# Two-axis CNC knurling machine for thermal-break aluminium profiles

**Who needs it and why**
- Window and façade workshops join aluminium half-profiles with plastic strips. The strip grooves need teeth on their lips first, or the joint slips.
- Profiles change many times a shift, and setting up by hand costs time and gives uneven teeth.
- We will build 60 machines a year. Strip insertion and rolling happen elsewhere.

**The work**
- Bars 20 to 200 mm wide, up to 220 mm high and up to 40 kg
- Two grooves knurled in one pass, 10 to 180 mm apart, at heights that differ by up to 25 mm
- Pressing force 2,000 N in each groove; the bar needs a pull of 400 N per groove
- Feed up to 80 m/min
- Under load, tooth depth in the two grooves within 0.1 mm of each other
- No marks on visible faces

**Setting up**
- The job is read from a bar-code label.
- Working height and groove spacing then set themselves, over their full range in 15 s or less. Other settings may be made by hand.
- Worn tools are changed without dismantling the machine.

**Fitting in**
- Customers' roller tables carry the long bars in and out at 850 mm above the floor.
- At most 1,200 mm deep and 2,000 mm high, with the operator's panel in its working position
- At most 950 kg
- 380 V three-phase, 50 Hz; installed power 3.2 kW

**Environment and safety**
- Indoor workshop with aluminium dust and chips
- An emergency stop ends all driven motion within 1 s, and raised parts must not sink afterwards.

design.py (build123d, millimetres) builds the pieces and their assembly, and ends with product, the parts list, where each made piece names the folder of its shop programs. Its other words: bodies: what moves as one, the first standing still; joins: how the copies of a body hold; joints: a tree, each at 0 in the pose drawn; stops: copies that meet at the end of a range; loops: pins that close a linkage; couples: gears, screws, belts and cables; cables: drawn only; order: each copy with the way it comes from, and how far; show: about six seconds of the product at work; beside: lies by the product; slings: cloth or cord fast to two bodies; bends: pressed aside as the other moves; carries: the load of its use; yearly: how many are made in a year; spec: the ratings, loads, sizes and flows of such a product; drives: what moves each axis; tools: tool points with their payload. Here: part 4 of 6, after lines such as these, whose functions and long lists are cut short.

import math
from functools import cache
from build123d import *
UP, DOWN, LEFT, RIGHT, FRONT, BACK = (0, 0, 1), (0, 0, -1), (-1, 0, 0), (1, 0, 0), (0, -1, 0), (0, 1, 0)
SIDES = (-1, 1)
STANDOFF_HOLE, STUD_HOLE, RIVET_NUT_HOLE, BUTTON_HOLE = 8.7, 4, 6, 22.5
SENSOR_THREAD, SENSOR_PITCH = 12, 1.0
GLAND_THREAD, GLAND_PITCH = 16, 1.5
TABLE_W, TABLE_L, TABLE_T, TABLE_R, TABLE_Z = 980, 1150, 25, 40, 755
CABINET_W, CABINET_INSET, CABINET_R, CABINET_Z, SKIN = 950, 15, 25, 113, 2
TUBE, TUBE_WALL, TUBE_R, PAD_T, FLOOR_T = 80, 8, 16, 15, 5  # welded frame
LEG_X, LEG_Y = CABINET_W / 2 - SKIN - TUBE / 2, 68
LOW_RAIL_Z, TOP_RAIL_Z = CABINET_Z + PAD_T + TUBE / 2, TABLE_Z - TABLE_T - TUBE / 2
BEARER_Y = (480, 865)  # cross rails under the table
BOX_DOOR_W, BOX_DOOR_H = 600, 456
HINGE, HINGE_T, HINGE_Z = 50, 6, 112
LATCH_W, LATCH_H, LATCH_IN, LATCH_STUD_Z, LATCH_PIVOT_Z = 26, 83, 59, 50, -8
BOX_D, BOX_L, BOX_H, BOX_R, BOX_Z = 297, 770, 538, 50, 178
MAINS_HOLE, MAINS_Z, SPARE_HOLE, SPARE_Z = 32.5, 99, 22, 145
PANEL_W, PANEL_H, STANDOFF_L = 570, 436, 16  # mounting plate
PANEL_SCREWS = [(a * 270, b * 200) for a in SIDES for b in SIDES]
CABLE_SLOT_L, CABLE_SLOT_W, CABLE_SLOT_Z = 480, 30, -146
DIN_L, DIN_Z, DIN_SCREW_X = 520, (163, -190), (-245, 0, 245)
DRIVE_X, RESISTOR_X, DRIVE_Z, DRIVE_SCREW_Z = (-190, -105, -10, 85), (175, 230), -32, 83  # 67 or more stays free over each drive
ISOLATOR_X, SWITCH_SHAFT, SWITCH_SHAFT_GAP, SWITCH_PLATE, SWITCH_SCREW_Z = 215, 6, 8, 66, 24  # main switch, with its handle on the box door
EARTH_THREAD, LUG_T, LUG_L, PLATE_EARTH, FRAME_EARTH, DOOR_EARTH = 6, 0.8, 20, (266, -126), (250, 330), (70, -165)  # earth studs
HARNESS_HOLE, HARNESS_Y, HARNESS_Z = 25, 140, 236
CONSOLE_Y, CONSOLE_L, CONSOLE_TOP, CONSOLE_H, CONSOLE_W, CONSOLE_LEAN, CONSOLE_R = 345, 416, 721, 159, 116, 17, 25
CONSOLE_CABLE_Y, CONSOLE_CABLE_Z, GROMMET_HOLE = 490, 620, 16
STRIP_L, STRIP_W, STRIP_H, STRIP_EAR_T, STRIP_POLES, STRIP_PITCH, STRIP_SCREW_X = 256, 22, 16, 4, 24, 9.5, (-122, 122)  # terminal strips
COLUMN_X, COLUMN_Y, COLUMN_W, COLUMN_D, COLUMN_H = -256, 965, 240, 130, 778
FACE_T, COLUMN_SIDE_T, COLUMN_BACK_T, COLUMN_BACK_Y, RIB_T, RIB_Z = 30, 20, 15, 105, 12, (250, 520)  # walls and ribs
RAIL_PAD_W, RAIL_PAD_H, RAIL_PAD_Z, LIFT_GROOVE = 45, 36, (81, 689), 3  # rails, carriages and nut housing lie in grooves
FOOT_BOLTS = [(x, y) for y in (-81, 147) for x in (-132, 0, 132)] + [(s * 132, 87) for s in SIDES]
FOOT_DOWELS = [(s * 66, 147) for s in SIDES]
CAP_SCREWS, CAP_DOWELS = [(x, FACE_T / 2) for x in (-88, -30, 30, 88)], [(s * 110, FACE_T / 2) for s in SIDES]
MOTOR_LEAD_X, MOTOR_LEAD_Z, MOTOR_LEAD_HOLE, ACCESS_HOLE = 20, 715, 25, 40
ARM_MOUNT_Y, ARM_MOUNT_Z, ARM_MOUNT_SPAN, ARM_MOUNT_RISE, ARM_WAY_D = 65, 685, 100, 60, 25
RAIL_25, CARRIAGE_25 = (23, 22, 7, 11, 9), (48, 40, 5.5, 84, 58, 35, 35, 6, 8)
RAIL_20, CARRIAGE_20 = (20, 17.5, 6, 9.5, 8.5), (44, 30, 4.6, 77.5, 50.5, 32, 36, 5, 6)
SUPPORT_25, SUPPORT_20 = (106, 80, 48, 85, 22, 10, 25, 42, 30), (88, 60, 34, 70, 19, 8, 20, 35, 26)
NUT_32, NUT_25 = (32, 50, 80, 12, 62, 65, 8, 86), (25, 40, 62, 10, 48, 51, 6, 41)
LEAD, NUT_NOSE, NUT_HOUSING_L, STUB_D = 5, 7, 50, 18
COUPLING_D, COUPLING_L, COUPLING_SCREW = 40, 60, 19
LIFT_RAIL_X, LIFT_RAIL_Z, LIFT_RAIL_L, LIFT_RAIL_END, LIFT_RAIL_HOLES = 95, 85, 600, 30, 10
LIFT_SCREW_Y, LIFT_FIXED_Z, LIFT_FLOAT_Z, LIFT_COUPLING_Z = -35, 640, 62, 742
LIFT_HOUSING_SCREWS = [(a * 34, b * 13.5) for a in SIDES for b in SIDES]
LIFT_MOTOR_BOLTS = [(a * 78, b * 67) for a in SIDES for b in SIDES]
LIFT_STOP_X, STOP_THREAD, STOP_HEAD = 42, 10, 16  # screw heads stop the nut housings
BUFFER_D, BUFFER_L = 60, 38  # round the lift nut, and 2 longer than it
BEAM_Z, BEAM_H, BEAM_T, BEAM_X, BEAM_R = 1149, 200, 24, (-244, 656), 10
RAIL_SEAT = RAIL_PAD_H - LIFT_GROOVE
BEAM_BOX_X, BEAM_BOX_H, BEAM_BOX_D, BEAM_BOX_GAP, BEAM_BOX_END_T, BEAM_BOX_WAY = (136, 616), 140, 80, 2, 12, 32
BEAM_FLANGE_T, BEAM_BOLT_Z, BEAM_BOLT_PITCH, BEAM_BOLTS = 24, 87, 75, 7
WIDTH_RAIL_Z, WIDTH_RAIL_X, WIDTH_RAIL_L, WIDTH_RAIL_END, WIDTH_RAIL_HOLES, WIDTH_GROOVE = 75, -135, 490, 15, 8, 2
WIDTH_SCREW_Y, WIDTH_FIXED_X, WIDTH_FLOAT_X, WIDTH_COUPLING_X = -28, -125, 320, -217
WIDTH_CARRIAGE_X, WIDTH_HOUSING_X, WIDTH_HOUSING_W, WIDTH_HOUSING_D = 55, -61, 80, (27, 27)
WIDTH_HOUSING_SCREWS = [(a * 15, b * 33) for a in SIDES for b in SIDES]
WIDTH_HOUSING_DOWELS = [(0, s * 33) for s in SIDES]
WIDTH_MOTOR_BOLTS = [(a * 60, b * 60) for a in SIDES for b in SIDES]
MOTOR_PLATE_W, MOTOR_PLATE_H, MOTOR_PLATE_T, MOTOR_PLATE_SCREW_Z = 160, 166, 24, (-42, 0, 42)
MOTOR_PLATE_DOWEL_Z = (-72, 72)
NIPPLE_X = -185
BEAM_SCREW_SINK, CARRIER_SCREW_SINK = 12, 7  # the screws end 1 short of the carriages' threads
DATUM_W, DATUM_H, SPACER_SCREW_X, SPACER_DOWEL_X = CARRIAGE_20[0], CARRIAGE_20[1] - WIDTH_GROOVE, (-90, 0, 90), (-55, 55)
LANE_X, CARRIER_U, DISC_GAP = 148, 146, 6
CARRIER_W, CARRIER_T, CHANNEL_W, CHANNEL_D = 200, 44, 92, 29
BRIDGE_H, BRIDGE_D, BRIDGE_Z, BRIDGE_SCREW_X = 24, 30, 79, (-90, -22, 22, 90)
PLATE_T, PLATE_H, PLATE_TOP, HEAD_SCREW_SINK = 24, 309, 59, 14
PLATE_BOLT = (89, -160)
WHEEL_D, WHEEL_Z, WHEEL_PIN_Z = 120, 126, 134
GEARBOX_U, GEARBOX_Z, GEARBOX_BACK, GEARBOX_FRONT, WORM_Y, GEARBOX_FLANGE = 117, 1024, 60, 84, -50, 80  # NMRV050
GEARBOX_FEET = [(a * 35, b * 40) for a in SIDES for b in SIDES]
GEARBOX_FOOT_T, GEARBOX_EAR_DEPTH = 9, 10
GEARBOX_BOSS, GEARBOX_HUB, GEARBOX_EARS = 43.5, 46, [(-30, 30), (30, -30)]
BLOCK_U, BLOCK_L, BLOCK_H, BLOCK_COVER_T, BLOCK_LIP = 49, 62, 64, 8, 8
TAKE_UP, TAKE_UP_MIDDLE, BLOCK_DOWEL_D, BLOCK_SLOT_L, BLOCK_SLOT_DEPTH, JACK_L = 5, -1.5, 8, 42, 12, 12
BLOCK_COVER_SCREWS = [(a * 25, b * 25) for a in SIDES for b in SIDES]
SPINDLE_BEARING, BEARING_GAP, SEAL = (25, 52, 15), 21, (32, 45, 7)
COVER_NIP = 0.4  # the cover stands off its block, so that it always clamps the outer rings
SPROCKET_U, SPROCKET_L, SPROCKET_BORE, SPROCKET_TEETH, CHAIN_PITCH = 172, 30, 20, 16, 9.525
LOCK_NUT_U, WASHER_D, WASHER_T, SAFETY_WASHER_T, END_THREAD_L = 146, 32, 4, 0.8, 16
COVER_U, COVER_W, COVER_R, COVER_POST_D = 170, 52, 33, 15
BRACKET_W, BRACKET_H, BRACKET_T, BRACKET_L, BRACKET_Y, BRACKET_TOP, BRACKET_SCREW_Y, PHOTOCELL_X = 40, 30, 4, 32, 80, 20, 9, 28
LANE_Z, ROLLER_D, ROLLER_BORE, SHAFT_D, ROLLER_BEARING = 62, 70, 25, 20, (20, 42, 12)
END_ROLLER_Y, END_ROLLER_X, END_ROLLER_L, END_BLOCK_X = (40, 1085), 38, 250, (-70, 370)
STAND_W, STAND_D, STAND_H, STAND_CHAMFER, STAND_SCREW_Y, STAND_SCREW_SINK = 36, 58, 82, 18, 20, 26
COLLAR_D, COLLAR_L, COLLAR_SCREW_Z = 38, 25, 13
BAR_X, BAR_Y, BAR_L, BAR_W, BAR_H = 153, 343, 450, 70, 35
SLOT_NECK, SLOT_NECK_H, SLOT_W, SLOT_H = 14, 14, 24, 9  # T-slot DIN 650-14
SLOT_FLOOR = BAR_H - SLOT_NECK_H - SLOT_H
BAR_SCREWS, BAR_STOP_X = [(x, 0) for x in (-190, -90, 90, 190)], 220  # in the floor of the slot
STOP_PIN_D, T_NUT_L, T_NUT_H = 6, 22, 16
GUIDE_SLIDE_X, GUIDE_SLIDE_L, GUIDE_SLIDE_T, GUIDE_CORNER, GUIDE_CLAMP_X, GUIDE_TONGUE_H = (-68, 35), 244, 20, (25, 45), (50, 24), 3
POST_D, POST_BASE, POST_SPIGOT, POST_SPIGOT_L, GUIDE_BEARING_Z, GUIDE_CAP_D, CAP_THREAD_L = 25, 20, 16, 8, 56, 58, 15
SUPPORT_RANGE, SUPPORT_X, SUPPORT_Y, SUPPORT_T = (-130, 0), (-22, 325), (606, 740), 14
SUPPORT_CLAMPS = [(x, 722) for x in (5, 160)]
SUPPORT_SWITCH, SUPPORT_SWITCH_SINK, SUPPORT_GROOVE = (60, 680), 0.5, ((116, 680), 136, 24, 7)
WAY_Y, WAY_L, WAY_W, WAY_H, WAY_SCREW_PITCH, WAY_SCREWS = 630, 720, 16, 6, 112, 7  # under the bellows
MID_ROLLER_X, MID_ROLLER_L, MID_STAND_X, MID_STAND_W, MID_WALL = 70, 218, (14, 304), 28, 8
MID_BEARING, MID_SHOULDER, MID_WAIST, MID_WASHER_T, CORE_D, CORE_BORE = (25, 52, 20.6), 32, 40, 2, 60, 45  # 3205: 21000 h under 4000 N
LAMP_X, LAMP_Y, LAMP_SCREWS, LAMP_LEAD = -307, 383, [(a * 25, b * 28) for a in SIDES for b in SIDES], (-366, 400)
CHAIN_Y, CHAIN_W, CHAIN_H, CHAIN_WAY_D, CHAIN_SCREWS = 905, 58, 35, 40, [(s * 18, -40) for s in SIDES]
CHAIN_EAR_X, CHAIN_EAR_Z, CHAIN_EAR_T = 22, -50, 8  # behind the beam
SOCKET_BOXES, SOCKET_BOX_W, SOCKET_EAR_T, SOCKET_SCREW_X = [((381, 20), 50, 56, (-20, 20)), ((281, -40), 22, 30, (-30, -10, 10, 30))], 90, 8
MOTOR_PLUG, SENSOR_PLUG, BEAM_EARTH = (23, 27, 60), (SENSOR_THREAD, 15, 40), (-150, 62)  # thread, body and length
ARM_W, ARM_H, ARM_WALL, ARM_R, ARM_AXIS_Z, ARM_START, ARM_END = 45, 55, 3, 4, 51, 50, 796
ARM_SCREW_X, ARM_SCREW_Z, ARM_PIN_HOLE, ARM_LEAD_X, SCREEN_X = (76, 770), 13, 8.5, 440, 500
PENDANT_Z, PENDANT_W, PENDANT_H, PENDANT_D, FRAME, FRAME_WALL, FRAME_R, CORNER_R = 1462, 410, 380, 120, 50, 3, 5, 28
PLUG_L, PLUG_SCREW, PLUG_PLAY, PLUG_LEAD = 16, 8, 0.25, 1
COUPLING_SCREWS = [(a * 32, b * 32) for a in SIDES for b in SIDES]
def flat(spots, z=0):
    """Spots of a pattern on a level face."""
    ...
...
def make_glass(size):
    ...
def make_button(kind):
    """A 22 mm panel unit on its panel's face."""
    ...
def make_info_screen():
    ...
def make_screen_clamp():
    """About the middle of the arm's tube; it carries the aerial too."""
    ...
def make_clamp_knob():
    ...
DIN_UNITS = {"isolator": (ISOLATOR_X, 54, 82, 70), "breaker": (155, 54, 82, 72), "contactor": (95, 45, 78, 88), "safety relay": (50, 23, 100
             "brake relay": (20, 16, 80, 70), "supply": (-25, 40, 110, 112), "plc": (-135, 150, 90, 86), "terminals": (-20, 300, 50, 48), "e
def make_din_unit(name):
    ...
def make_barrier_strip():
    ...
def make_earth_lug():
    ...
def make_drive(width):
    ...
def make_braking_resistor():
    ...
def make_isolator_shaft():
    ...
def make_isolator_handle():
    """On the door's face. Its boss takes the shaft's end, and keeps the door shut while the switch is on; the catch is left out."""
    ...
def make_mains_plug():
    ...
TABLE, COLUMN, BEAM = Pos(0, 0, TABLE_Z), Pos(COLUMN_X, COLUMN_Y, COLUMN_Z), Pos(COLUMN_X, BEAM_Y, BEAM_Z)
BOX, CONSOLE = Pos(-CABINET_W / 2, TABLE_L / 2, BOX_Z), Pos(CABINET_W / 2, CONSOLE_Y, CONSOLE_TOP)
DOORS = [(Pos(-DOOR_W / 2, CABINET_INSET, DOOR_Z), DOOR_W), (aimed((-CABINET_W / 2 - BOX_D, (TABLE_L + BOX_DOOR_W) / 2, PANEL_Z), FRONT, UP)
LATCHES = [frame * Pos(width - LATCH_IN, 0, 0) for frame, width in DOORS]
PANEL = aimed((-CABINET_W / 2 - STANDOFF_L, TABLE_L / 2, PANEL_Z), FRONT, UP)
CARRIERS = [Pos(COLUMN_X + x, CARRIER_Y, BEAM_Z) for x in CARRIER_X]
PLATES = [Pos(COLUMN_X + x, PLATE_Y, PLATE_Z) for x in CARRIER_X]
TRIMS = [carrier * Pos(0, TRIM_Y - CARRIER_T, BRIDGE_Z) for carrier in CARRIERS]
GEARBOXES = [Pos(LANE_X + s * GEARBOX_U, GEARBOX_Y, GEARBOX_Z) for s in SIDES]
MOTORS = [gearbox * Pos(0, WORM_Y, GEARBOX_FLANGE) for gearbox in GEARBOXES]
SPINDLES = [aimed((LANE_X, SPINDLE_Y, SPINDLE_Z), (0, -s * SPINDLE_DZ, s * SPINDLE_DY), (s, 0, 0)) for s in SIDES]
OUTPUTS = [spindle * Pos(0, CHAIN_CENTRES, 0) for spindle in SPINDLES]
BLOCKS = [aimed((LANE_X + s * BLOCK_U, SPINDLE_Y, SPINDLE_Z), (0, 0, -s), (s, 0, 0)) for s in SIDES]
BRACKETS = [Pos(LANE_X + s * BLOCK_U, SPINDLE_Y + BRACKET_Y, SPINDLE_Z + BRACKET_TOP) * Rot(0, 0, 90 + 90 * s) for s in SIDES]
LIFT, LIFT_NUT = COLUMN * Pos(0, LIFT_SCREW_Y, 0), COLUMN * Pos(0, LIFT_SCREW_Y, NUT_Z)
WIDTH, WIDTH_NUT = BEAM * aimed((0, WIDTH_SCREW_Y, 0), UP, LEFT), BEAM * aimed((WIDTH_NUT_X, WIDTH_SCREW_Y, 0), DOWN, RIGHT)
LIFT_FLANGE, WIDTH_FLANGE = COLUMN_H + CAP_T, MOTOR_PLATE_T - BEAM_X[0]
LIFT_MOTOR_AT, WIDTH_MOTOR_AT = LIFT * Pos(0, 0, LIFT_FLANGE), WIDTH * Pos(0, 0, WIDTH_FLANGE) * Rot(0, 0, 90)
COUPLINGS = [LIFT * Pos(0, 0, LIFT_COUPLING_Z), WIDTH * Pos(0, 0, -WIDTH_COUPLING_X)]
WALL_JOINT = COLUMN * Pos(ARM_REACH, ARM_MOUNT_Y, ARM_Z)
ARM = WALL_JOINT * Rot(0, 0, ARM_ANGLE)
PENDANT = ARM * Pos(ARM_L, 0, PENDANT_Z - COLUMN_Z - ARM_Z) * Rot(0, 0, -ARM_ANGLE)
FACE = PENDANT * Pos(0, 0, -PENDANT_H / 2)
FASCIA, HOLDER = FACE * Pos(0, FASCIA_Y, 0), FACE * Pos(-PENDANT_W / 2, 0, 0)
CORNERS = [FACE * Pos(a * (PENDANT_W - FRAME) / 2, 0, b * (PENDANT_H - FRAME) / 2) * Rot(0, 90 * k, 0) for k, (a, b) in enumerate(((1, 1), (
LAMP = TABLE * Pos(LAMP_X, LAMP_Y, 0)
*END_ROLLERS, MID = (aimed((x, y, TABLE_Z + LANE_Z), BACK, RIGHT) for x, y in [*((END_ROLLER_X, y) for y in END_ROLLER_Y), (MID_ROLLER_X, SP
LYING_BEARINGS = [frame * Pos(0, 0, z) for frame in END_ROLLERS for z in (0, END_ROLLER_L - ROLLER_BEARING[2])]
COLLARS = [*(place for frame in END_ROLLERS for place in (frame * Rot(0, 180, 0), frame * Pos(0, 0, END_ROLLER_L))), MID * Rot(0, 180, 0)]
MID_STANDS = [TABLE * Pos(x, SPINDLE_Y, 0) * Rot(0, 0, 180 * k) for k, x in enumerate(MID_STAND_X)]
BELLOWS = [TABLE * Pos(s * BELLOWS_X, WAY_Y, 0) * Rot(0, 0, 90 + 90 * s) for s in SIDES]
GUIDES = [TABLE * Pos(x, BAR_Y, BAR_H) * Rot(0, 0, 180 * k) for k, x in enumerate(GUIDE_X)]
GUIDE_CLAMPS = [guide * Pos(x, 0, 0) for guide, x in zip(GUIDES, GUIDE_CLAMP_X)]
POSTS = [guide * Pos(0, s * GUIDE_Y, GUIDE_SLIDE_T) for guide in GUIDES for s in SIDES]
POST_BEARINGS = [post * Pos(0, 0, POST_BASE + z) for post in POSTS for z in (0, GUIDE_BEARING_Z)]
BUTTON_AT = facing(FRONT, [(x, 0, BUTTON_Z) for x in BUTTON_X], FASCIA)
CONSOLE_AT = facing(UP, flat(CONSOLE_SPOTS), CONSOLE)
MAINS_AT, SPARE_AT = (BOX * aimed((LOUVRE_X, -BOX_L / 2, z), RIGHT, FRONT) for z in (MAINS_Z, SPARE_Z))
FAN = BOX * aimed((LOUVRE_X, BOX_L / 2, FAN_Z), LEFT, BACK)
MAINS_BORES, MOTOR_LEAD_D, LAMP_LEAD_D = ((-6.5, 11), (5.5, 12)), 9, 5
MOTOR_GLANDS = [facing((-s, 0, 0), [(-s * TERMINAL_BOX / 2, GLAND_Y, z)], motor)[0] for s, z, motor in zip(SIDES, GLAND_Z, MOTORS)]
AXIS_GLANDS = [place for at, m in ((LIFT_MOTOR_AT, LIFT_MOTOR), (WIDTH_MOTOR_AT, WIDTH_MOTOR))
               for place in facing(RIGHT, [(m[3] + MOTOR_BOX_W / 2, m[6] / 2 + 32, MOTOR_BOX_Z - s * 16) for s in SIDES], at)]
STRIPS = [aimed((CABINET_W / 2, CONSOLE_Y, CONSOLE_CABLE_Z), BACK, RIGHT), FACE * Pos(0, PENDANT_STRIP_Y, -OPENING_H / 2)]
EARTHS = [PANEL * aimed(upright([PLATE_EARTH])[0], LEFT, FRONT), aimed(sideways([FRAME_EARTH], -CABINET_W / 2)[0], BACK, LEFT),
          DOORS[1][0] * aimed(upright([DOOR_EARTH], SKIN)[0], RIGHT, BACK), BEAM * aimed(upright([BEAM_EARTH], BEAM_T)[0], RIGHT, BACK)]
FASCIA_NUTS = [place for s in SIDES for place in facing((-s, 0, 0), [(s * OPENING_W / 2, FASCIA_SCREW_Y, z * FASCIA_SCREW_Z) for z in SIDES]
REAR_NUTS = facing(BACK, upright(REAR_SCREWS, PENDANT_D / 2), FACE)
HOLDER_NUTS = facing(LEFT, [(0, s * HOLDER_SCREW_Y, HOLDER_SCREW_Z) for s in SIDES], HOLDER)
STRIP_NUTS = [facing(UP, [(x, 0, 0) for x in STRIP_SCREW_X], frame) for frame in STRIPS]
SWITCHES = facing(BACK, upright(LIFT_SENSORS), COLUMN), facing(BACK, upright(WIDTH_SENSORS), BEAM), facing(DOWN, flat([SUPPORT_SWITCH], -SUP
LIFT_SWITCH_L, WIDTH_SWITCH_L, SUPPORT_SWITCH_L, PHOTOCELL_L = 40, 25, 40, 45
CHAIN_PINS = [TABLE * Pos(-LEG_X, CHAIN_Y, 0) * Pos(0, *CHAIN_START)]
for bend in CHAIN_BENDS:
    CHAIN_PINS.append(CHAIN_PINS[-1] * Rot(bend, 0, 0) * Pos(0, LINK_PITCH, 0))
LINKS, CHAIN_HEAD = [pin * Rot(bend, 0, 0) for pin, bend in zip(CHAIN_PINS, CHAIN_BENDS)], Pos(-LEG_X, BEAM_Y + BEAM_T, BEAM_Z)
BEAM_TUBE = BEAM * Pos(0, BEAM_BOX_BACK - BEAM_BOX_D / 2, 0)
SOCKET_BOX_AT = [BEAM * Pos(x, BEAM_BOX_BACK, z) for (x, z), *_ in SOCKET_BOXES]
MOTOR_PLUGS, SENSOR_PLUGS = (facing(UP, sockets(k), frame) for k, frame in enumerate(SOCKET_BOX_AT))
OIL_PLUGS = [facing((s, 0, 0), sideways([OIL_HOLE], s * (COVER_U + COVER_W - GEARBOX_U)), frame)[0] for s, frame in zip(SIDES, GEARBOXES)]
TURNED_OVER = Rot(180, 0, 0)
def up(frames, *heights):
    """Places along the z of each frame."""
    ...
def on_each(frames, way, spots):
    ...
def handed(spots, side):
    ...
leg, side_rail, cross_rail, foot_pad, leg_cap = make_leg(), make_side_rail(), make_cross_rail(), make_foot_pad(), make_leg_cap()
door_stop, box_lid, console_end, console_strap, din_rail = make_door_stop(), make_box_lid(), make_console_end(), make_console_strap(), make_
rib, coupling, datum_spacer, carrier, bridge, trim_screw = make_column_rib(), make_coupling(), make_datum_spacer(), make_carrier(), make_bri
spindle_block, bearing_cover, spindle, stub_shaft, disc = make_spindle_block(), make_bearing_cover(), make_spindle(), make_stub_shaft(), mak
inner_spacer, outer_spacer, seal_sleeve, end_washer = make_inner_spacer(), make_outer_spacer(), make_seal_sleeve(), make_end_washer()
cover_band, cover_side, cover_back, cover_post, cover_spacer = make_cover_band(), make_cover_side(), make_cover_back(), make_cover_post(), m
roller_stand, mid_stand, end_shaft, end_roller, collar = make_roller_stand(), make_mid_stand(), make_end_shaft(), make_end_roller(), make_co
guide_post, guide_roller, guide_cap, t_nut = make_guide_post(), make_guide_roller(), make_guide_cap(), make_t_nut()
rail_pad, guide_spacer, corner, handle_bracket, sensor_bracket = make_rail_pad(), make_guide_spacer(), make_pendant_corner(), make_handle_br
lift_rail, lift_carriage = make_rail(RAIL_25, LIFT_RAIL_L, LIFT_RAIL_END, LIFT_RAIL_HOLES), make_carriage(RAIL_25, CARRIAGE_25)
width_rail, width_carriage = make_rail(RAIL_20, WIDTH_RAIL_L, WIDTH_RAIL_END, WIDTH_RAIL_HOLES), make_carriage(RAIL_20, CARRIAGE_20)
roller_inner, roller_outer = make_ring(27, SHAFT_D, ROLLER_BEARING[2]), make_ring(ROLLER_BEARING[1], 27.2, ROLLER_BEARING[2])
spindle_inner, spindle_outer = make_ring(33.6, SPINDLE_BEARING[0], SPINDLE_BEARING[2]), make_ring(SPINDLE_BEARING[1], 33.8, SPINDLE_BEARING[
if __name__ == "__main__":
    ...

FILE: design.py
    mid_inner, mid_outer = make_ring(33.6, MID_BEARING[0], MID_BEARING[2]), make_ring(MID_BEARING[1], 33.8, MID_BEARING[2])
    chain_link, beam_flange, beam_tube_end, resistor = make_chain_link(), make_beam_flange(), make_beam_tube_end(), make_braking_resistor()
    bearing_u = (BEARING_U, SLEEVE_U - SPINDLE_BEARING[2])
    shafts = [frame for pair in zip(SPINDLES, OUTPUTS) for frame in pair]
    shaft_ends = [place for a, b in zip(SPINDLES, OUTPUTS) for place in (*up([a, b], SPROCKET_U + SPROCKET_L), b * Pos(0, 0, GEARBOX_U - GEARBOX_HUB) * TURNED_OVER)]

    assembly = Compound(children=[
        *[Pos(x, y, CABINET_Z + PAD_T) * leg for x, y in LEG_SPOTS],  # Leg
        *[Pos(s * LEG_X, TABLE_L / 2, z) * side_rail for z in (LOW_RAIL_Z, TOP_RAIL_Z) for s in SIDES],  # Side rail
        *[Pos(0, y, z) * cross_rail for z in (LOW_RAIL_Z, TOP_RAIL_Z) for y in (LEG_Y, TABLE_L - LEG_Y)],  # Cross rail
        *[Pos(0, y, TOP_RAIL_Z) * cross_rail for y in BEARER_Y],  # Cross rail
        *[Pos(x, y, CABINET_Z) * Rot(0, 0, 180 * (x < 0)) * foot_pad for x, y in LEG_SPOTS],  # Foot pad
        *[Pos(x, y, TABLE_Z - TABLE_T - PAD_T) * Rot(0, 0, -90 * k) * leg_cap for k, (x, y) in enumerate(LEG_SPOTS)],  # Leg cap
        Pos(0, TABLE_L / 2, LOW_RAIL_Z + TUBE / 2) * make_floor_pan(),  # Floor pan-1
        Pos(0, CABINET_INSET, CABINET_Z) * make_front_skin(),  # Front skin-1
        Pos(0, TABLE_L - CABINET_INSET, CABINET_Z) * Rot(0, 0, 180) * make_rear_skin(),  # Rear skin-1
        Pos(-CABINET_W / 2, TABLE_L / 2, CABINET_Z) * make_left_skin(),  # Left skin-1
        Pos(CABINET_W / 2, TABLE_L / 2, CABINET_Z) * make_right_skin(),  # Right skin-1
        BOX * make_box_shell(),  # Box shell-1
        *[place * box_lid for place in up([BOX], -SKIN, BOX_H)],  # Box lid
        *[frame * Pos(width + 2, SKIN, 0) * door_stop for frame, width in DOORS],  # Door stop
        *[Pos(x, y, 0) * make_levelling_foot() for x, y in FEET],  # Levelling foot
        *[Pos(x, y, CABINET_Z - 8) * make_nut(16, 24, 8) for x, y in FEET],  # Foot nut
        TABLE * make_table(),  # Table-1
        *[place * make_countersunk_screw(10, 40) for place in facing(UP, flat(TABLE_SCREWS), TABLE)],  # Table screw
        DOORS[0][0] * make_front_door(),  # Front door-1
        DOORS[1][0] * make_box_door(),  # Box door-1
        DOORS[1][0] * Pos(BOX_DOOR_W / 2, 0, 0) * make_door_seal(),  # Door seal-1
        DOORS[1][0] * aimed(upright([MAIN_SWITCH])[0], RIGHT, FRONT) * make_isolator_handle(),  # Isolator handle-1
        *[place * make_clinch_nut(4) for place in facing(BACK, upright(MAIN_SWITCH_SCREWS, SKIN), DOORS[1][0])],  # Isolator handle nut
        *[place * make_button_screw(4, 8) for place in facing(FRONT, upright(MAIN_SWITCH_SCREWS, -4), DOORS[1][0])],  # Isolator handle screw
        *[place * make_hinge_leaf(-1) for place in up([frame for frame, _ in DOORS], -HINGE_Z, HINGE_Z)],  # Fixed leaf
        *[place * make_hinge_leaf(1) for place in up([frame for frame, _ in DOORS], -HINGE_Z, HINGE_Z)],  # Door leaf
        *[place * make_clinch_nut(5) for frame, _ in DOORS for s in SIDES for place in facing(BACK, upright(hinge_holes(s), SKIN), frame)],  # Hinge nut
        *[place * make_countersunk_screw(5, 10) for frame, _ in DOORS for s in SIDES for place in facing(FRONT, upright(hinge_holes(s), -HINGE_T), frame)],  # Hinge screw
        *[place * make_latch_case() for place in LATCHES],  # Latch case
        *[place * make_latch_cam() for place in LATCHES],  # Latch cam
        *[place * make_ring(4, 0, 8) for place in on_each(LATCHES, BACK, [(0, 0, s * LATCH_STUD_Z) for s in SIDES])],  # Latch stud
        *[place * make_nut(4, 7, 3.2) for place in on_each(LATCHES, BACK, [(0, 2 * SKIN, s * LATCH_STUD_Z) for s in SIDES])],  # Latch nut
        *[place * make_ring(STANDOFF_HOLE, 6, STANDOFF_L) for place in facing(FRONT, upright(PANEL_SCREWS, SKIN + STANDOFF_L), PANEL)],  # Standoff
        PANEL * make_mounting_plate(),  # Mounting plate-1
        *[place * make_cap_screw(6, 12) for place in facing(FRONT, upright(PANEL_SCREWS), PANEL)],  # Mounting plate screw
        *[place * make_clinch_nut(4) for place in facing(BACK, upright(DIN_SCREWS + DRIVE_SCREWS, SKIN), PANEL) + [nut * TURNED_OVER for nut in up(STRIP_NUTS[0], -SKIN)]],  # Sheet nut
        *[place * make_ring(EARTH_THREAD, 0, 12) for place in up(EARTHS[:-1], -SKIN)],  # Earth stud
        *[place * make_ring(11, 6.4, 0.7) for place in EARTHS],  # Earth washer
        *[place * make_earth_lug() for place in up(EARTHS, 0.7)],  # Earth lug
        *[place * make_nut(EARTH_THREAD, 10, 5.2) for place in up(EARTHS[:-1], 0.7 + LUG_T)],  # Earth nut
        EARTHS[-1] * Pos(0, 0, 0.7 + LUG_T) * make_cap_screw(EARTH_THREAD, 10),  # Earth screw-1
        *[place * din_rail for place in up([PANEL], *DIN_Z)],  # Mounting rail
        *[place * make_button_screw(4, 6) for place in facing(FRONT, upright(DIN_SCREWS, -1), PANEL)],  # Mounting rail screw
        PANEL * Pos(DIN_UNITS["isolator"][0], 0, DIN_Z[0]) * make_din_unit("isolator"),  # Isolator-1
        PANEL * Pos(ISOLATOR_X, 0, DIN_Z[0]) * make_isolator_shaft(),  # Isolator shaft-1
        PANEL * Pos(DIN_UNITS["breaker"][0], 0, DIN_Z[0]) * make_din_unit("breaker"),  # Breaker-1
        PANEL * Pos(DIN_UNITS["contactor"][0], 0, DIN_Z[0]) * make_din_unit("contactor"),  # Contactor-1
        PANEL * Pos(DIN_UNITS["safety relay"][0], 0, DIN_Z[0]) * make_din_unit("safety relay"),  # Safety relay-1
        PANEL * Pos(DIN_UNITS["brake relay"][0], 0, DIN_Z[0]) * make_din_unit("brake relay"),  # Brake relay-1
        PANEL * Pos(DIN_UNITS["supply"][0], 0, DIN_Z[0]) * make_din_unit("supply"),  # Power supply-1
        PANEL * Pos(DIN_UNITS["plc"][0], 0, DIN_Z[0]) * make_din_unit("plc"),  # PLC-1
        PANEL * Pos(DIN_UNITS["terminals"][0], 0, DIN_Z[1]) * make_din_unit("terminals"),  # Terminal strip-1
        PANEL * Pos(DIN_UNITS["earth bar"][0], 0, DIN_Z[1]) * make_din_unit("earth bar"),  # Earth bar-1
        *[PANEL * Pos(x, 0, DRIVE_Z) * make_drive(60) for x in DRIVE_X[:2]],  # Axis drive
        *[PANEL * Pos(x, 0, DRIVE_Z) * make_drive(72) for x in DRIVE_X[2:]],  # Inverter
        *[PANEL * Pos(x, 0, DRIVE_Z) * resistor for x in RESISTOR_X],  # Braking resistor
        *[place * make_cap_screw(4, 8) for place in facing(FRONT, upright(DRIVE_SCREWS, -4), PANEL)],  # Drive screw
        aimed((-CABINET_W / 2, TABLE_L / 2, PANEL_Z + CABLE_SLOT_Z), BACK, LEFT) * make_edge_guard(),  # Edge guard-1
        MAINS_AT * make_gland(32, MAINS_BORES),  # Mains gland-1
        MAINS_AT * Pos(0, 0, -SKIN - 6) * make_nut(32, 41, 6),  # Mains gland nut-1
        SPARE_AT * make_grommet(SPARE_HOLE, 0),  # Blanking grommet-1
        FAN * make_filter_fan(),  # Filter fan-1
        aimed((-CABINET_W / 2, HARNESS_Y, HARNESS_Z), UP, LEFT) * make_grommet(HARNESS_HOLE, 16),  # Harness grommet-1
        Pos(-250, 420, 0) * make_mains_plug(),  # Mains plug-1
        CONSOLE * make_console_shell(),  # Console shell-1
        *[CONSOLE * Pos(0, s * (CONSOLE_L + SKIN) / 2, 0) * console_end for s in SIDES],  # Console end
        *[CONSOLE * Pos(0, s * STRAP_Y, 0) * console_strap for s in SIDES],  # Console strap
        *[place * make_cap_screw(6, 10) for place in facing(LEFT, sideways(CONSOLE_SCREWS, CABINET_W / 2 - SKIN))],  # Console screw
        aimed((CABINET_W / 2 - SKIN, CONSOLE_CABLE_Y, CONSOLE_CABLE_Z), UP, LEFT) * make_grommet(GROMMET_HOLE, 10),  # Console grommet-1
        *[place * make_button("push") for place in CONSOLE_AT[::2] + [BUTTON_AT[3]]],  # Green button
        *[place * make_button("push") for place in CONSOLE_AT[1::2]],  # Red button
        *[place * Pos(0, 0, -SKIN - 5) * make_ring(28, 22, 5) for place in CONSOLE_AT + BUTTON_AT],  # Button nut
        *[place * make_barrier_strip() for place in STRIPS],  # Barrier strip
        *[place * make_button_screw(4, 8) for place in up(STRIP_NUTS[0] + STRIP_NUTS[1], STRIP_EAR_T)],  # Strip screw
        COLUMN * make_column_face(),  # Column face-1
        *[COLUMN * Pos(s * RAIL_PAD_X, 0, sum(RAIL_PAD_Z) / 2) * Rot(0, 90 - 90 * s, 0) * rail_pad for s in SIDES],  # Rail pad
        COLUMN * Pos((COLUMN_SIDE_T - COLUMN_W) / 2, 0, 0) * make_column_side(),  # Column side-1
        COLUMN * Pos((COLUMN_W - COLUMN_SIDE_T) / 2, 0, 0) * make_column_arm_side(),  # Column arm side-1
        COLUMN * Pos(0, COLUMN_BACK_Y, 0) * make_column_back(),  # Column back-1
        *[place * make_grommet(ACCESS_HOLE, 0, COLUMN_BACK_T) for place in facing(BACK, upright(LIFT_SENSORS, COLUMN_BACK_Y + COLUMN_BACK_T), COLUMN)],  # Access plug
        COLUMN * aimed((MOTOR_LEAD_X, COLUMN_BACK_Y + COLUMN_BACK_T, MOTOR_LEAD_Z), RIGHT, BACK) * make_grommet(MOTOR_LEAD_HOLE, 19, COLUMN_BACK_T),  # Column grommet-1
        *[place * rib for place in up([COLUMN], *RIB_Z)],  # Column rib
        COLUMN * make_column_foot(),  # Column foot-1
        *[place * make_cap_screw(12, 45) for place in facing(UP, flat(FOOT_BOLTS), COLUMN)],  # Column bolt
        *[place * make_dowel(10, 40) for place in facing(DOWN, flat(FOOT_DOWELS, -5), COLUMN)],  # Column dowel
        COLUMN * Pos(0, 0, COLUMN_H) * make_column_cap(),  # Column cap-1
        *[place * make_cap_screw(10, 30) for place in facing(UP, flat(CAP_SCREWS, LIFT_FLANGE - 11), COLUMN)],  # Cap screw
        *[place * make_dowel(8, 24) for place in facing(UP, flat(CAP_DOWELS, COLUMN_H - 12), COLUMN)],  # Cap dowel
        *[COLUMN * Pos(s * LIFT_RAIL_X, -RAIL_SEAT, LIFT_RAIL_Z) * lift_rail for s in SIDES],  # Lift rail
        *[place * make_cap_screw(6, 25) for place in facing(FRONT, upright(LIFT_RAIL_SCREWS, RAIL_25[4] - RAIL_25[1] - RAIL_SEAT), COLUMN)],  # Lift rail screw
        *[COLUMN * Pos(x, -RAIL_SEAT, NUT_Z + z) * lift_carriage for x, z in LIFT_CARRIAGES],  # Lift carriage
        LIFT * Pos(0, 0, LIFT_FIXED_Z) * make_ball_screw(NUT_32, SUPPORT_25, LIFT_FIXED_Z - LIFT_FLOAT_Z, LIFT_COUPLING_Z - LIFT_FIXED_Z),  # Lift screw-1
        LIFT_NUT * Pos(0, 0, -NUT_HOUSING_L / 2) * make_ball_nut(NUT_32),  # Lift nut-1
        LIFT_NUT * make_lift_nut_housing(),  # Lift nut housing-1
        LIFT_NUT * Pos(0, 0, NUT_HOUSING_L / 2) * make_ring(BUFFER_D, NUT_32[1] - 1.2, BUFFER_L),  # Lift buffer-1
        *[place * make_cap_screw(8, 25) for place in facing(DOWN, flat(nut_circle(NUT_32), -NUT_HOUSING_L / 2 - NUT_32[3]), LIFT_NUT)],  # Lift nut screw
        LIFT * Pos(0, 0, LIFT_FIXED_Z) * make_support(SUPPORT_25, True),  # Lift fixed support-1
        LIFT * Pos(0, 0, LIFT_FIXED_Z) * make_support_bearing(SUPPORT_25, True),  # Lift fixed bearing-1
        LIFT * Pos(0, 0, LIFT_FIXED_Z + SUPPORT_25[7] + SUPPORT_25[6] / 2 + 1) * make_lock_nut(38, SUPPORT_25[6], 13),  # Lift lock nut-1
        LIFT * Pos(0, 0, LIFT_FLOAT_Z) * make_support(SUPPORT_25, False),  # Lift floating support-1
        LIFT * Pos(0, 0, LIFT_FLOAT_Z) * make_support_bearing(SUPPORT_25, False),  # Lift floating bearing-1
        *[place * make_cap_screw(10, 80) for place in facing(FRONT, upright(LIFT_SUPPORT_SCREWS, SUPPORT_25[2] - SUPPORT_25[1] + 11), LIFT)],  # Lift support screw
        LIFT_MOTOR_AT * make_gearmotor(LIFT_MOTOR, LIFT_MOTOR_BOLTS, 20),  # Lift motor-1
        LIFT_MOTOR_AT * make_motor_shaft(LIFT_FLANGE - LIFT_COUPLING_Z),  # Lift motor shaft-1
        *[place * make_cap_screw(8, 30) for place in facing(UP, flat(LIFT_MOTOR_BOLTS, LIFT_MOTOR[2]), LIFT_MOTOR_AT)],  # Motor bolt
        *[place * coupling for place in COUPLINGS],  # Coupling
        *[place * Pos(0, STUB_D / 2 - STUB_KEY[3], 0) * make_key(STUB_KEY) for place in up(COUPLINGS, -COUPLING_L / 4, COUPLING_L / 4)],  # Coupling key
        *[place * make_set_screw(6, 10) for place in on_each(COUPLINGS, FRONT, [(0, -STUB_D / 2 - 10, s * COUPLING_SCREW) for s in SIDES])],  # Coupling screw
        *[place * make_ring(SENSOR_THREAD, 0, LIFT_SWITCH_L) for place in SWITCHES[0]],  # Lift switch
        *[place * make_ring(SENSOR_THREAD, 0, WIDTH_SWITCH_L) for place in SWITCHES[1]],  # Width switch
        SWITCHES[2][0] * make_ring(SENSOR_THREAD, 0, SUPPORT_SWITCH_L),  # Support switch-1
        *[place * make_nut(SENSOR_THREAD, 17, 4) for place in up(SWITCHES[0], FACE_T) + up(SWITCHES[1], BEAM_T - LIFT_GROOVE) + up(SWITCHES[2], TABLE_T - SUPPORT_SWITCH_SINK)],  # Switch nut
        *[place * make_cap_screw(STOP_THREAD, 20) for place in facing(FRONT, upright(LIFT_STOPS), COLUMN) + facing(FRONT, upright(WIDTH_STOPS), BEAM)],  # Stop screw
        BEAM * make_beam(),  # Beam-1
        BEAM * Pos(NIPPLE_X, BEAM_T / 2, BEAM_H / 2) * make_grease_nipple(),  # Grease nipple-1
        BEAM_TUBE * make_beam_tube(),  # Beam tube-1
        *[BEAM_TUBE * Pos(x - s * BEAM_BOX_END_T / 2, 0, 0) * beam_tube_end for s, x in zip(SIDES, BEAM_BOX_X)],  # Beam tube end
        *[BEAM * Pos(BEAM_BOX_MIDDLE, BEAM_T, 0) * Rot(0, 90 - 90 * s, 0) * beam_flange for s in SIDES],  # Beam flange
        *[place * make_cap_screw(8, 35) for place in facing(BACK, upright(BEAM_BOX_SCREWS, BEAM_T + BEAM_FLANGE_T), BEAM)],  # Beam flange screw
        BEAM * aimed(upright(WIDTH_SENSORS[1:], BEAM_BOX_BACK)[0], RIGHT, BACK) * make_grommet(BEAM_BOX_WAY, 16, TUBE_WALL),  # Beam grommet-1
        *[place * make_cap_screw(6, 16) for place in facing(FRONT, upright(BEAM_SCREWS, BEAM_SCREW_SINK), BEAM)],  # Beam screw
        *[place * make_cap_screw(8, 25) for place in facing(FRONT, upright(LIFT_HOUSING_SCREWS, 9), BEAM)],  # Lift housing screw
        *[BEAM * aimed((WIDTH_RAIL_X, WIDTH_GROOVE, s * WIDTH_RAIL_Z), DOWN, RIGHT) * width_rail for s in SIDES],  # Width rail
        *[place * make_cap_screw(5, 20) for place in facing(FRONT, upright(WIDTH_RAIL_SCREWS, WIDTH_GROOVE + RAIL_20[4] - RAIL_20[1]), BEAM)],  # Width rail screw
        *[BEAM * aimed((CARRIER_X[0] + x, WIDTH_GROOVE, z), DOWN, RIGHT) * width_carriage for x, z in WIDTH_CARRIAGES],  # Width carriage
        WIDTH * Pos(0, 0, -WIDTH_FIXED_X) * make_ball_screw(NUT_25, SUPPORT_20, WIDTH_FLOAT_X - WIDTH_FIXED_X, WIDTH_FIXED_X - WIDTH_COUPLING_X),  # Width screw-1
        WIDTH_NUT * Pos(0, 0, -NUT_HOUSING_L / 2) * make_ball_nut(NUT_25),  # Width nut-1
        WIDTH_NUT * make_width_nut_housing(),  # Width nut housing-1
        *[place * make_cap_screw(6, 20) for place in facing(DOWN, flat(nut_circle(NUT_25), -NUT_HOUSING_L / 2 - NUT_25[3]), WIDTH_NUT)],  # Width nut screw
        WIDTH * Pos(0, 0, -WIDTH_FIXED_X) * make_support(SUPPORT_20, True),  # Width fixed support-1
        WIDTH * Pos(0, 0, -WIDTH_FIXED_X) * make_support_bearing(SUPPORT_20, True),  # Width fixed bearing-1
        WIDTH * Pos(0, 0, SUPPORT_20[7] + SUPPORT_20[6] / 2 + 1 - WIDTH_FIXED_X) * make_lock_nut(32, SUPPORT_20[6], 13),  # Width lock nut-1
        WIDTH * Pos(0, 0, -WIDTH_FLOAT_X) * make_support(SUPPORT_20, False),  # Width floating support-1
        WIDTH * Pos(0, 0, -WIDTH_FLOAT_X) * make_support_bearing(SUPPORT_20, False),  # Width floating bearing-1

        *[place * make_cap_screw(8, 65) for place in facing(FRONT, upright(WIDTH_SUPPORT_SCREWS, WIDTH_SCREW_Y + SUPPORT_20[2] - SUPPORT_20[1] + 9), BEAM)],  # Width support screw
        WIDTH_MOTOR_AT * Pos(0, 0, -MOTOR_PLATE_T) * make_motor_plate(),  # Motor plate-1
        *[place * make_cap_screw(8, 30) for place in facing(LEFT, [(9 - WIDTH_FLANGE, BEAM_T / 2, z) for z in MOTOR_PLATE_SCREW_Z], BEAM)],  # Motor plate screw
        *[place * make_dowel(8, 24) for place in facing(LEFT, [(BEAM_X[0] + 12, BEAM_T / 2, z) for z in MOTOR_PLATE_DOWEL_Z], BEAM)],  # Motor plate dowel
        WIDTH_MOTOR_AT * make_gearmotor(WIDTH_MOTOR, WIDTH_MOTOR_BOLTS, 175),  # Width motor-1
        WIDTH * Pos(0, 0, WIDTH_FLANGE) * make_motor_shaft(WIDTH_FLANGE + WIDTH_COUPLING_X),  # Width motor shaft-1
        *[place * make_cap_screw(8, 30) for place in facing(UP, flat(WIDTH_MOTOR_BOLTS, WIDTH_MOTOR[2]), WIDTH_MOTOR_AT)],  # Motor bolt
        *[place * make_gland(GLAND_THREAD, ((0, MOTOR_LEAD_D),)) for place in AXIS_GLANDS + MOTOR_GLANDS],  # Motor gland
        *[BEAM * Pos(CARRIER_X[1], 0, s * WIDTH_RAIL_Z) * datum_spacer for s in SIDES],  # Datum spacer
        *[place * make_cap_screw(8, 40) for place in facing(FRONT, upright(SPACER_SCREWS, 9 - DATUM_H), BEAM)],  # Spacer screw
        *[place * make_dowel(8, 24) for place in facing(FRONT, upright(SPACER_DOWELS, 12), BEAM)],  # Spacer dowel
        *[place * carrier for place in CARRIERS],  # Carrier
        *[place * make_cap_screw(5, 40) for place in on_each(CARRIERS, FRONT, upright(CARRIER_SCREWS, CARRIER_SCREW_SINK - CARRIER_T))],  # Carrier screw
        *[place * make_cap_screw(6, 20) for place in facing(FRONT, upright(moved(WIDTH_HOUSING_SCREWS, WIDTH_HOUSING_X), 7 - CARRIER_T), CARRIERS[0])],  # Width housing screw
        *[place * make_dowel(6, 20) for place in facing(FRONT, upright(moved(WIDTH_HOUSING_DOWELS, WIDTH_HOUSING_X), 8 - CHANNEL_D), CARRIERS[0])],  # Width housing dowel
        *[place * Pos(0, -CARRIER_T, BRIDGE_Z) * bridge for place in CARRIERS],  # Bridge
        *[place * make_cap_screw(6, 35) for place in on_each(CARRIERS, FRONT, upright(BRIDGE_SCREWS, 7 - CARRIER_T - BRIDGE_D))],  # Bridge screw
        *[place * trim_screw for place in TRIMS],  # Trim screw
        *[place * make_trim_collar() for place in up(TRIMS, BRIDGE_H + 0.05)],  # Trim collar
        *[place * make_set_screw(6, 8) for place in on_each(TRIMS, FRONT, [(0, -TRIM_STEPS[-1][0] / 2 - 8, BRIDGE_H + 6.05)])],  # Trim collar screw
        *[place * make_handwheel() for place in up(TRIMS, WHEEL_Z)],  # Handwheel
        *[place * make_dowel(5, 24) for place in on_each(TRIMS, BACK, [(0, -12, WHEEL_PIN_Z)])],  # Handwheel pin
        PLATES[0] * make_left_head_plate(),  # Left head plate-1
        PLATES[1] * make_right_head_plate(),  # Right head plate-1
        *[frame * aimed(upright(handed([PLATE_BOLT], s), -PLATE_T)[0], RIGHT, FRONT) * make_hexagon_bolt() for s, frame in zip(SIDES, PLATES)],  # Head plate bolt
        *[place * make_ring(16, 8.4, 1.6) for s, frame in zip(SIDES, CARRIERS) for place in facing(FRONT, upright(handed(LOCK_SPOTS, s), -CARRIER_T - PLATE_T), frame)],  # Lock washer
        *[place * make_cap_screw(8, 40) for s, frame in zip(SIDES, CARRIERS) for place in facing(FRONT, upright(handed(LOCK_SPOTS, s), -CARRIER_T - PLATE_T - 1.6), frame)],  # Lock screw
        *[place * make_worm_gearbox() for place in GEARBOXES],  # Worm gearbox
        *[place * Pos(0, WORM_Y, 0) * make_worm() for place in GEARBOXES],  # Worm
        *[place * make_worm_wheel() for place in up(OUTPUTS, GEARBOX_U)],  # Worm wheel
        MOTORS[0] * make_spindle_motor(-1),  # Left spindle motor-1
        MOTORS[1] * make_spindle_motor(1),  # Right spindle motor-1
        *[place * make_spindle_rotor() for place in MOTORS],  # Spindle rotor
        *[place * make_cap_screw(8, 25) for s, frame in zip(SIDES, PLATES) for place in facing(BACK, upright(handed(PLATE_BLOCK_SCREWS, s), -HEAD_SCREW_SINK), frame)],  # Block screw
        *[place * make_cap_screw(8, 30) for s, frame in zip(SIDES, PLATES) for place in facing(BACK, upright(handed(PLATE_GEARBOX_SCREWS, s), -HEAD_SCREW_SINK), frame)],  # Gearbox screw
        *[frame * aimed(foot, RIGHT, FRONT) * make_nylon_nut() for frame in GEARBOXES for foot in upright(GEARBOX_FEET, GEARBOX_BACK - GEARBOX_FOOT_T)],  # Gearbox nut
        *[place * make_dowel(BLOCK_DOWEL_D, 24) for s, frame in zip(SIDES, PLATES) for place in facing(BACK, upright(handed(PLATE_BLOCK_DOWELS, s), 1 - PLATE_T - BLOCK_SLOT_DEPTH), frame)],  # Block dowel
        *[place * spindle_block for place in BLOCKS],  # Spindle block
        *[facing((s, 0, 0), [(s * BLOCK_H / 2, *JACK)], frame)[0] * make_set_screw(6, JACK_L) for s, frame in zip(SIDES, BLOCKS)],  # Jack screw
        *[place * bearing_cover for place in up(BLOCKS, BLOCK_L + COVER_NIP)],  # Bearing cover
        *[place * make_countersunk_screw(5, 16) for place in on_each(BLOCKS, UP, flat(BLOCK_COVER_SCREWS, BLOCK_L + COVER_NIP + BLOCK_COVER_T))],  # Bearing cover screw
        *[place * make_ring(SEAL[1], SEAL[0], SEAL[2]) for place in up(BLOCKS, 0.5, BLOCK_L + COVER_NIP + 0.5)],  # Shaft seal
        *[place * spindle_outer for place in up(SPINDLES, *bearing_u)],  # Spindle bearing outer ring
        *[place * spindle_inner for place in up(SPINDLES, *bearing_u)],  # Spindle bearing inner ring
        *[place * outer_spacer for place in up(SPINDLES, BEARING_U + SPINDLE_BEARING[2])],  # Outer spacer
        *[place * inner_spacer for place in up(SPINDLES, BEARING_U + SPINDLE_BEARING[2])],  # Inner spacer
        *[place * spindle for place in SPINDLES],  # Spindle
        *[place * seal_sleeve for place in up(SPINDLES, SLEEVE_U)],  # Seal sleeve
        *[place * make_lock_nut(38, SPINDLE_THREAD[0], 9) for place in up(SPINDLES, LOCK_NUT_U)],  # Spindle nut
        *[place * disc for place in up(SPINDLES, DISC_GAP / 2)],  # Knurling disc
        *[place * make_countersunk_screw(5, 16) for place in on_each(SPINDLES, DOWN, flat(DISC_SCREWS, DISC_GAP / 2))],  # Disc screw
        *[place * make_dowel(5, 12) for place in on_each(SPINDLES, UP, flat([DISC_PIN], NOSE_U - 5))],  # Disc pin
        *[place * stub_shaft for place in OUTPUTS],  # Stub shaft
        *[place * Pos(0, STUB_STEPS[0][0] / 2 - GEARBOX_KEY[3], GEARBOX_U) * make_key(GEARBOX_KEY) for place in OUTPUTS],  # Gearbox key
        *[place * Pos(0, SPROCKET_BORE / 2 - SPROCKET_KEY[3], SPROCKET_KEY_U) * make_key(SPROCKET_KEY) for place in shafts],  # Sprocket key
        *[place * make_sprocket() for place in up(shafts, SPROCKET_U)],  # Sprocket
        *[place * end_washer for place in shaft_ends],  # End washer
        *[place * make_ring(13, 8.4, SAFETY_WASHER_T) for place in up(shaft_ends, WASHER_T)],  # Safety washer
        *[place * make_cap_screw(8, 16) for place in up(shaft_ends, WASHER_T + SAFETY_WASHER_T)],  # End screw
        *[place * make_roller_chain() for place in up(SPINDLES, SPROCKET_U + SPROCKET_L - (TOOTH_W + CHAIN_ROWS) / 2)],  # Roller chain
        *[frame * aimed((-s * GEARBOX_BOSS, 0, 0), BACK, RIGHT) * (Rot(0, 0, 0) if s < 0 else Rot(0, 0, -90) * TURNED_OVER) * make_shaft_cap() for s, frame in zip(SIDES, GEARBOXES)],  # Shaft cap
        *[place * make_button_screw(8, 12) for s, frame in zip(SIDES, GEARBOXES) for place in facing((-s, 0, 0), sideways(GEARBOX_EARS, -s * (GEARBOX_BOSS + 4)), frame)],  # Shaft cap screw
        *[Pos(LANE_X + s * (COVER_U + (COVER_W - SKIN) / 2), GEARBOX_Y, GEARBOX_Z) * cover_band for s in SIDES],  # Cover band
        *[Pos(LANE_X + s * (COVER_U + COVER_W - SKIN / 2), GEARBOX_Y, GEARBOX_Z) * cover_side for s in SIDES],  # Cover side
        *[place * make_grommet(GROMMET_HOLE, 0) for place in OIL_PLUGS],  # Oil plug
        *[Pos(LANE_X + s * (COVER_U - SKIN / 2), GEARBOX_Y, GEARBOX_Z) * cover_back for s in SIDES],  # Cover back
        *[place * cover_spacer for s, frame in zip(SIDES, GEARBOXES) for place in facing((s, 0, 0), sideways(GEARBOX_EARS, s * GEARBOX_BOSS), frame)],  # Cover spacer
        *[place * cover_post for s, frame in zip(SIDES, GEARBOXES) for place in facing((s, 0, 0), sideways(GEARBOX_EARS, s * (COVER_U - GEARBOX_U)), frame)],  # Cover post
        *[place * make_cap_screw(8, 70) for s, frame in zip(SIDES, GEARBOXES) for place in facing((s, 0, 0), sideways(GEARBOX_EARS, s * (COVER_U + COVER_W - GEARBOX_U)), frame)],  # Cover screw
        *[place * sensor_bracket for place in BRACKETS],  # Sensor bracket
        *[place * make_cap_screw(4, 10) for place in on_each(BRACKETS, RIGHT, [(BRACKET_T, s * BRACKET_SCREW_Y, -BRACKET_TOP) for s in SIDES])],  # Sensor bracket screw
        *[place * Pos(PHOTOCELL_X, 0, -18) * make_ring(SENSOR_THREAD, 0, PHOTOCELL_L) for place in BRACKETS],  # Photocell
        *[place * Pos(PHOTOCELL_X, 0, 0) * make_nut(SENSOR_THREAD, 17, 4) for place in up(BRACKETS, 0, -BRACKET_T - 4)],  # Photocell nut
        *[TABLE * Pos(x, y, 0) * roller_stand for x, y in STANDS[:2]],  # Entry stand
        *[TABLE * Pos(x, y, 0) * roller_stand for x, y in STANDS[2:]],  # Roller stand
        *[place * make_cap_screw(8, 70) for place in facing(UP, flat(STAND_SCREWS, STAND_H - STAND_SCREW_SINK), TABLE)],  # Stand screw
        TABLE * Pos(0, WAY_Y, 0) * make_support_way(),  # Support way-1
        *[place * make_countersunk_screw(5, 16) for place in facing(UP, flat(moved(WAY_HOLES, 0, WAY_Y), WAY_H), TABLE)],  # Way screw
        TABLE * Pos(0, WAY_Y, 0) * make_support_base(),  # Support base-1
        *[place * make_ring(20, 10.5, 2) for place in facing(UP, flat(SUPPORT_CLAMPS, SUPPORT_T), TABLE)],  # Support washer
        *[place * make_cap_screw(10, 30) for place in facing(UP, flat(SUPPORT_CLAMPS, SUPPORT_T + 2), TABLE)],  # Support clamp screw
        *[place * mid_stand for place in MID_STANDS],  # Mid stand
        *[place * make_cap_screw(8, 55) for place in facing(UP, flat(MID_STAND_SCREWS, STAND_H - STAND_SCREW_SINK), TABLE)],  # Mid stand screw
        *[place * make_cap_screw(8, 20) for place in on_each(MID_STANDS, LEFT, [(-MID_STAND_W / 2, 0, LANE_Z)])],  # Mid shaft screw
        *[TABLE * Pos(x, y, LANE_Z + SHAFT_D / 2 + 12) * make_hexagon_bolt() for x, y in STANDS + [(x, SPINDLE_Y) for x in MID_STAND_X]],  # Shaft bolt
        *[aimed((END_BLOCK_X[0] - STAND_W / 2, y, TABLE_Z + LANE_Z), BACK, RIGHT) * end_shaft for y in END_ROLLER_Y],  # End shaft
        MID * make_mid_shaft(),  # Mid shaft-1
        *[frame * end_roller for frame in END_ROLLERS],  # End roller
        MID * make_mid_roller(),  # Mid roller-1
        MID * make_mid_core(),  # Mid core-1
        *[place * mid_outer for place in up([MID], 0, MID_INSIDE[1])],  # Mid bearing outer ring
        *[place * mid_inner for place in up([MID], 0, MID_INSIDE[1])],  # Mid bearing inner ring
        MID * Pos(0, 0, MID_ROLLER_L) * make_mid_washer(),  # Mid washer-1
        *[place * roller_outer for place in LYING_BEARINGS + POST_BEARINGS],  # Roller bearing outer ring
        *[place * roller_inner for place in LYING_BEARINGS + POST_BEARINGS],  # Roller bearing inner ring
        *[place * collar for place in COLLARS[:-1]],  # Collar
        COLLARS[-1] * make_mid_collar(),  # Mid collar-1
        *[place * aimed((0, d / 2 + 12, COLLAR_SCREW_Z), RIGHT, BACK) * make_hexagon_bolt() for place, d in zip(COLLARS, [SHAFT_D] * 4 + [MID_BEARING[0]])],  # Collar bolt
        TABLE * Pos(BAR_X, BAR_Y, 0) * make_guide_bar(),  # Guide bar-1
        *[place * make_cap_screw(6, 16) for place in facing(UP, flat(moved(BAR_SCREWS, BAR_X, BAR_Y), SLOT_FLOOR - 7), TABLE)],  # Guide bar screw
        *[TABLE * Pos(BAR_X + s * BAR_STOP_X, BAR_Y, 0.5) * make_dowel(STOP_PIN_D, 20) for s in SIDES],  # Guide stop
        GUIDES[0] * make_left_guide_slide(),  # Left guide slide-1
        GUIDES[1] * make_guide_slide(),  # Guide slide-1
        *[place * t_nut for place in up(GUIDE_CLAMPS, -SLOT_NECK_H)],  # T-nut
        *[place * make_ring(20, 10.5, 2) for place in up(GUIDE_CLAMPS, GUIDE_SLIDE_T)],  # Guide washer
        *[place * make_cap_screw(10, 40) for place in up(GUIDE_CLAMPS, GUIDE_SLIDE_T + 2)],  # Guide clamp screw
        *[place * guide_post for place in POSTS],  # Guide post
        *[place * guide_spacer for place in up(POSTS, POST_BASE + ROLLER_BEARING[2])],  # Guide spacer
        *[place * guide_roller for place in up(POSTS, POST_BASE)],  # Guide roller
        *[place * guide_cap for place in up(POSTS, POST_TOP)],  # Guide cap
        *[place * TURNED_OVER * make_cap_screw(10, 120) for place in up(POSTS, -GUIDE_SLIDE_T)],  # Post screw
        Pos(-LEG_X, CHAIN_Y, TOP_RAIL_Z + TUBE / 2) * make_cable_grip(),  # Cable grip-1
        Pos(-LEG_X, CHAIN_Y, TOP_RAIL_Z - TUBE / 2) * TURNED_OVER * make_grommet(CHAIN_WAY_D, 33, TUBE_WALL),  # Rail grommet-1
        TABLE * Pos(-LEG_X, CHAIN_Y, 0) * make_chain_foot(),  # Chain foot-1
        *[place * chain_link for place in LINKS],  # Chain link
        CHAIN_HEAD * make_chain_head(*tuple(CHAIN_PINS[-1].position - CHAIN_HEAD.position)[1:]),  # Chain head-1
        *[place * make_cap_screw(6, 12) for place in facing(UP, flat(moved(CHAIN_SCREWS, -LEG_X, CHAIN_Y), 3), TABLE)],  # Chain screw
        *[place * make_cap_screw(5, 16) for place in facing(BACK, upright(CHAIN_EAR_SCREWS, BEAM_T + CHAIN_EAR_T) + upright(SOCKET_BOX_SCREWS, BEAM_BOX_BACK + SOCKET_EAR_T), BEAM)],  # Beam back screw
        SOCKET_BOX_AT[0] * make_motor_sockets(),  # Motor sockets-1
        SOCKET_BOX_AT[1] * make_sensor_sockets(),  # Sensor sockets-1
        *[place * make_plug(*MOTOR_PLUG) for place in MOTOR_PLUGS],  # Motor plug
        *[place * make_plug(*SENSOR_PLUG) for place in SENSOR_PLUGS],  # Sensor plug
        BELLOWS[0] * make_bellows(BELLOWS_L[0], 3),  # Long bellows-1
        BELLOWS[1] * make_bellows(BELLOWS_L[1], 7),  # Short bellows-1
        *[place * make_cap_screw(6, 10) for place in facing(UP, flat(BELLOWS_SPOTS, 4) + flat(BELLOWS_TABS, SUPPORT_T + 4), TABLE)],  # Bellows screw
        TABLE * Pos(*LAMP_LEAD, -TABLE_T) * TURNED_OVER * make_gland(GLAND_THREAD, ((0, LAMP_LEAD_D),)),  # Lamp gland-1
        LAMP * make_lamp_arm(),  # Lamp arm-1
        LAMP * make_lamp_tube(),  # Lamp tube-1
        LAMP * make_lamp_yoke(),  # Lamp yoke-1
        LAMP * make_lamp_head(),  # Lamp head-1
        LAMP * make_lamp_grip(),  # Lamp grip-1
        LAMP * LAMP_HEAD.location * make_ring(LAMP_D + 4, LAMP_D - 14, 3),  # Lamp bezel-1
        LAMP * LAMP_HEAD.location * make_ring(LAMP_D - 14, 0, 2),  # Lamp glass-1
        *[place * make_lamp_knob() for place in facing(BACK, upright([LAMP_PIVOT], -27) + upright([LAMP_ELBOW], -25), LAMP)],  # Lamp knob
        *[place * make_cap_screw(6, 16) for place in facing(UP, flat(LAMP_SCREWS, 5), LAMP)],  # Lamp screw
        WALL_JOINT * make_wall_joint(),  # Wall joint-1
        ARM * make_wall_joint_head(),  # Wall joint head-1
        *[place * make_cap_screw(8, 20) for place in facing(RIGHT, sideways(ARM_MOUNT_SCREWS, COLUMN_W / 2 + 12), COLUMN)],  # Wall joint screw
        ARM * Pos(0, 0, ARM_AXIS_Z) * make_arm_tube(),  # Arm tube-1
        *[place * make_button_screw(8, 16) for x in ARM_SCREW_X for place in facing(BACK, socket_screws(x), ARM)],  # Arm screw
        ARM * Pos(ARM_LEAD_X, 0, ARM_AXIS_Z + ARM_H / 2) * make_grommet(GROMMET_HOLE, 10, ARM_WALL),  # Tube grommet-1
        ARM * make_elbow(),  # Elbow-1
        PENDANT * make_pendant_flange(),  # Pendant flange-1
        *[place * make_cap_screw(6, 12) for place in facing(DOWN, flat(COUPLING_SCREWS, -FRAME_WALL), PENDANT)],  # Pendant flange screw
        *[place * make_grommet(ARM_WAY_D, 19, FRAME_WALL) for place in (PENDANT, PENDANT * Pos(0, 0, -FRAME) * TURNED_OVER)],  # Pendant grommet
        ARM * Pos(SCREEN_X, SCREEN_Y, SCREEN_Z) * make_info_screen(),  # Info screen-1
        ARM * Pos(SCREEN_X, SCREEN_Y + 3, SCREEN_Z) * make_glass(SCREEN_GLASS),  # Info screen glass-1
        ARM * Pos(SCREEN_X + SCREEN_CLAMP_X, 0, ARM_AXIS_Z) * make_screen_clamp(),  # Screen clamp-1
        *[place * make_button_screw(4, 12) for place in facing(BACK, upright(moved(SCREEN_SCREWS, SCREEN_X, SCREEN_Z), SCREEN_Y + SCREEN_T + STAND_PLATE_T), ARM)],  # Screen screw
        ARM * Pos(SCREEN_X + SCREEN_CLAMP_X, 0, ARM_AXIS_Z - ARM_H / 2) * make_clamp_knob(),  # Clamp knob-1
        PENDANT * Pos(0, 0, -FRAME / 2) * make_pendant_top(),  # Pendant top-1
        PENDANT * Pos(0, 0, FRAME / 2 - PENDANT_H) * make_pendant_bottom(),  # Pendant bottom-1
        FACE * aimed(((FRAME - PENDANT_W) / 2, 0, 0), UP, LEFT) * make_pendant_left(),  # Pendant left-1
        FACE * aimed(((PENDANT_W - FRAME) / 2, 0, 0), DOWN, RIGHT) * make_pendant_right(),  # Pendant right-1
        *[place * corner for place in CORNERS],  # Pendant corner
        *[place * make_button_screw(4, 12) for place in on_each(CORNERS, BACK, [Vector(way) * (FRAME / 2 + PLUG_SCREW) + (0, PENDANT_D / 2, 0) for way in (LEFT, DOWN)])],  # Corner screw

        *[place * make_rivet_nut() for place in FASCIA_NUTS + REAR_NUTS + HOLDER_NUTS + STRIP_NUTS[1]],  # Rivet nut
        FASCIA * make_fascia(),  # Fascia-1
        *[place * make_button_screw(4, 8) for place in up(FASCIA_NUTS, SKIN)],  # Fascia screw
        FACE * Pos(0, PENDANT_D / 2, 0) * make_pendant_back(),  # Pendant back-1
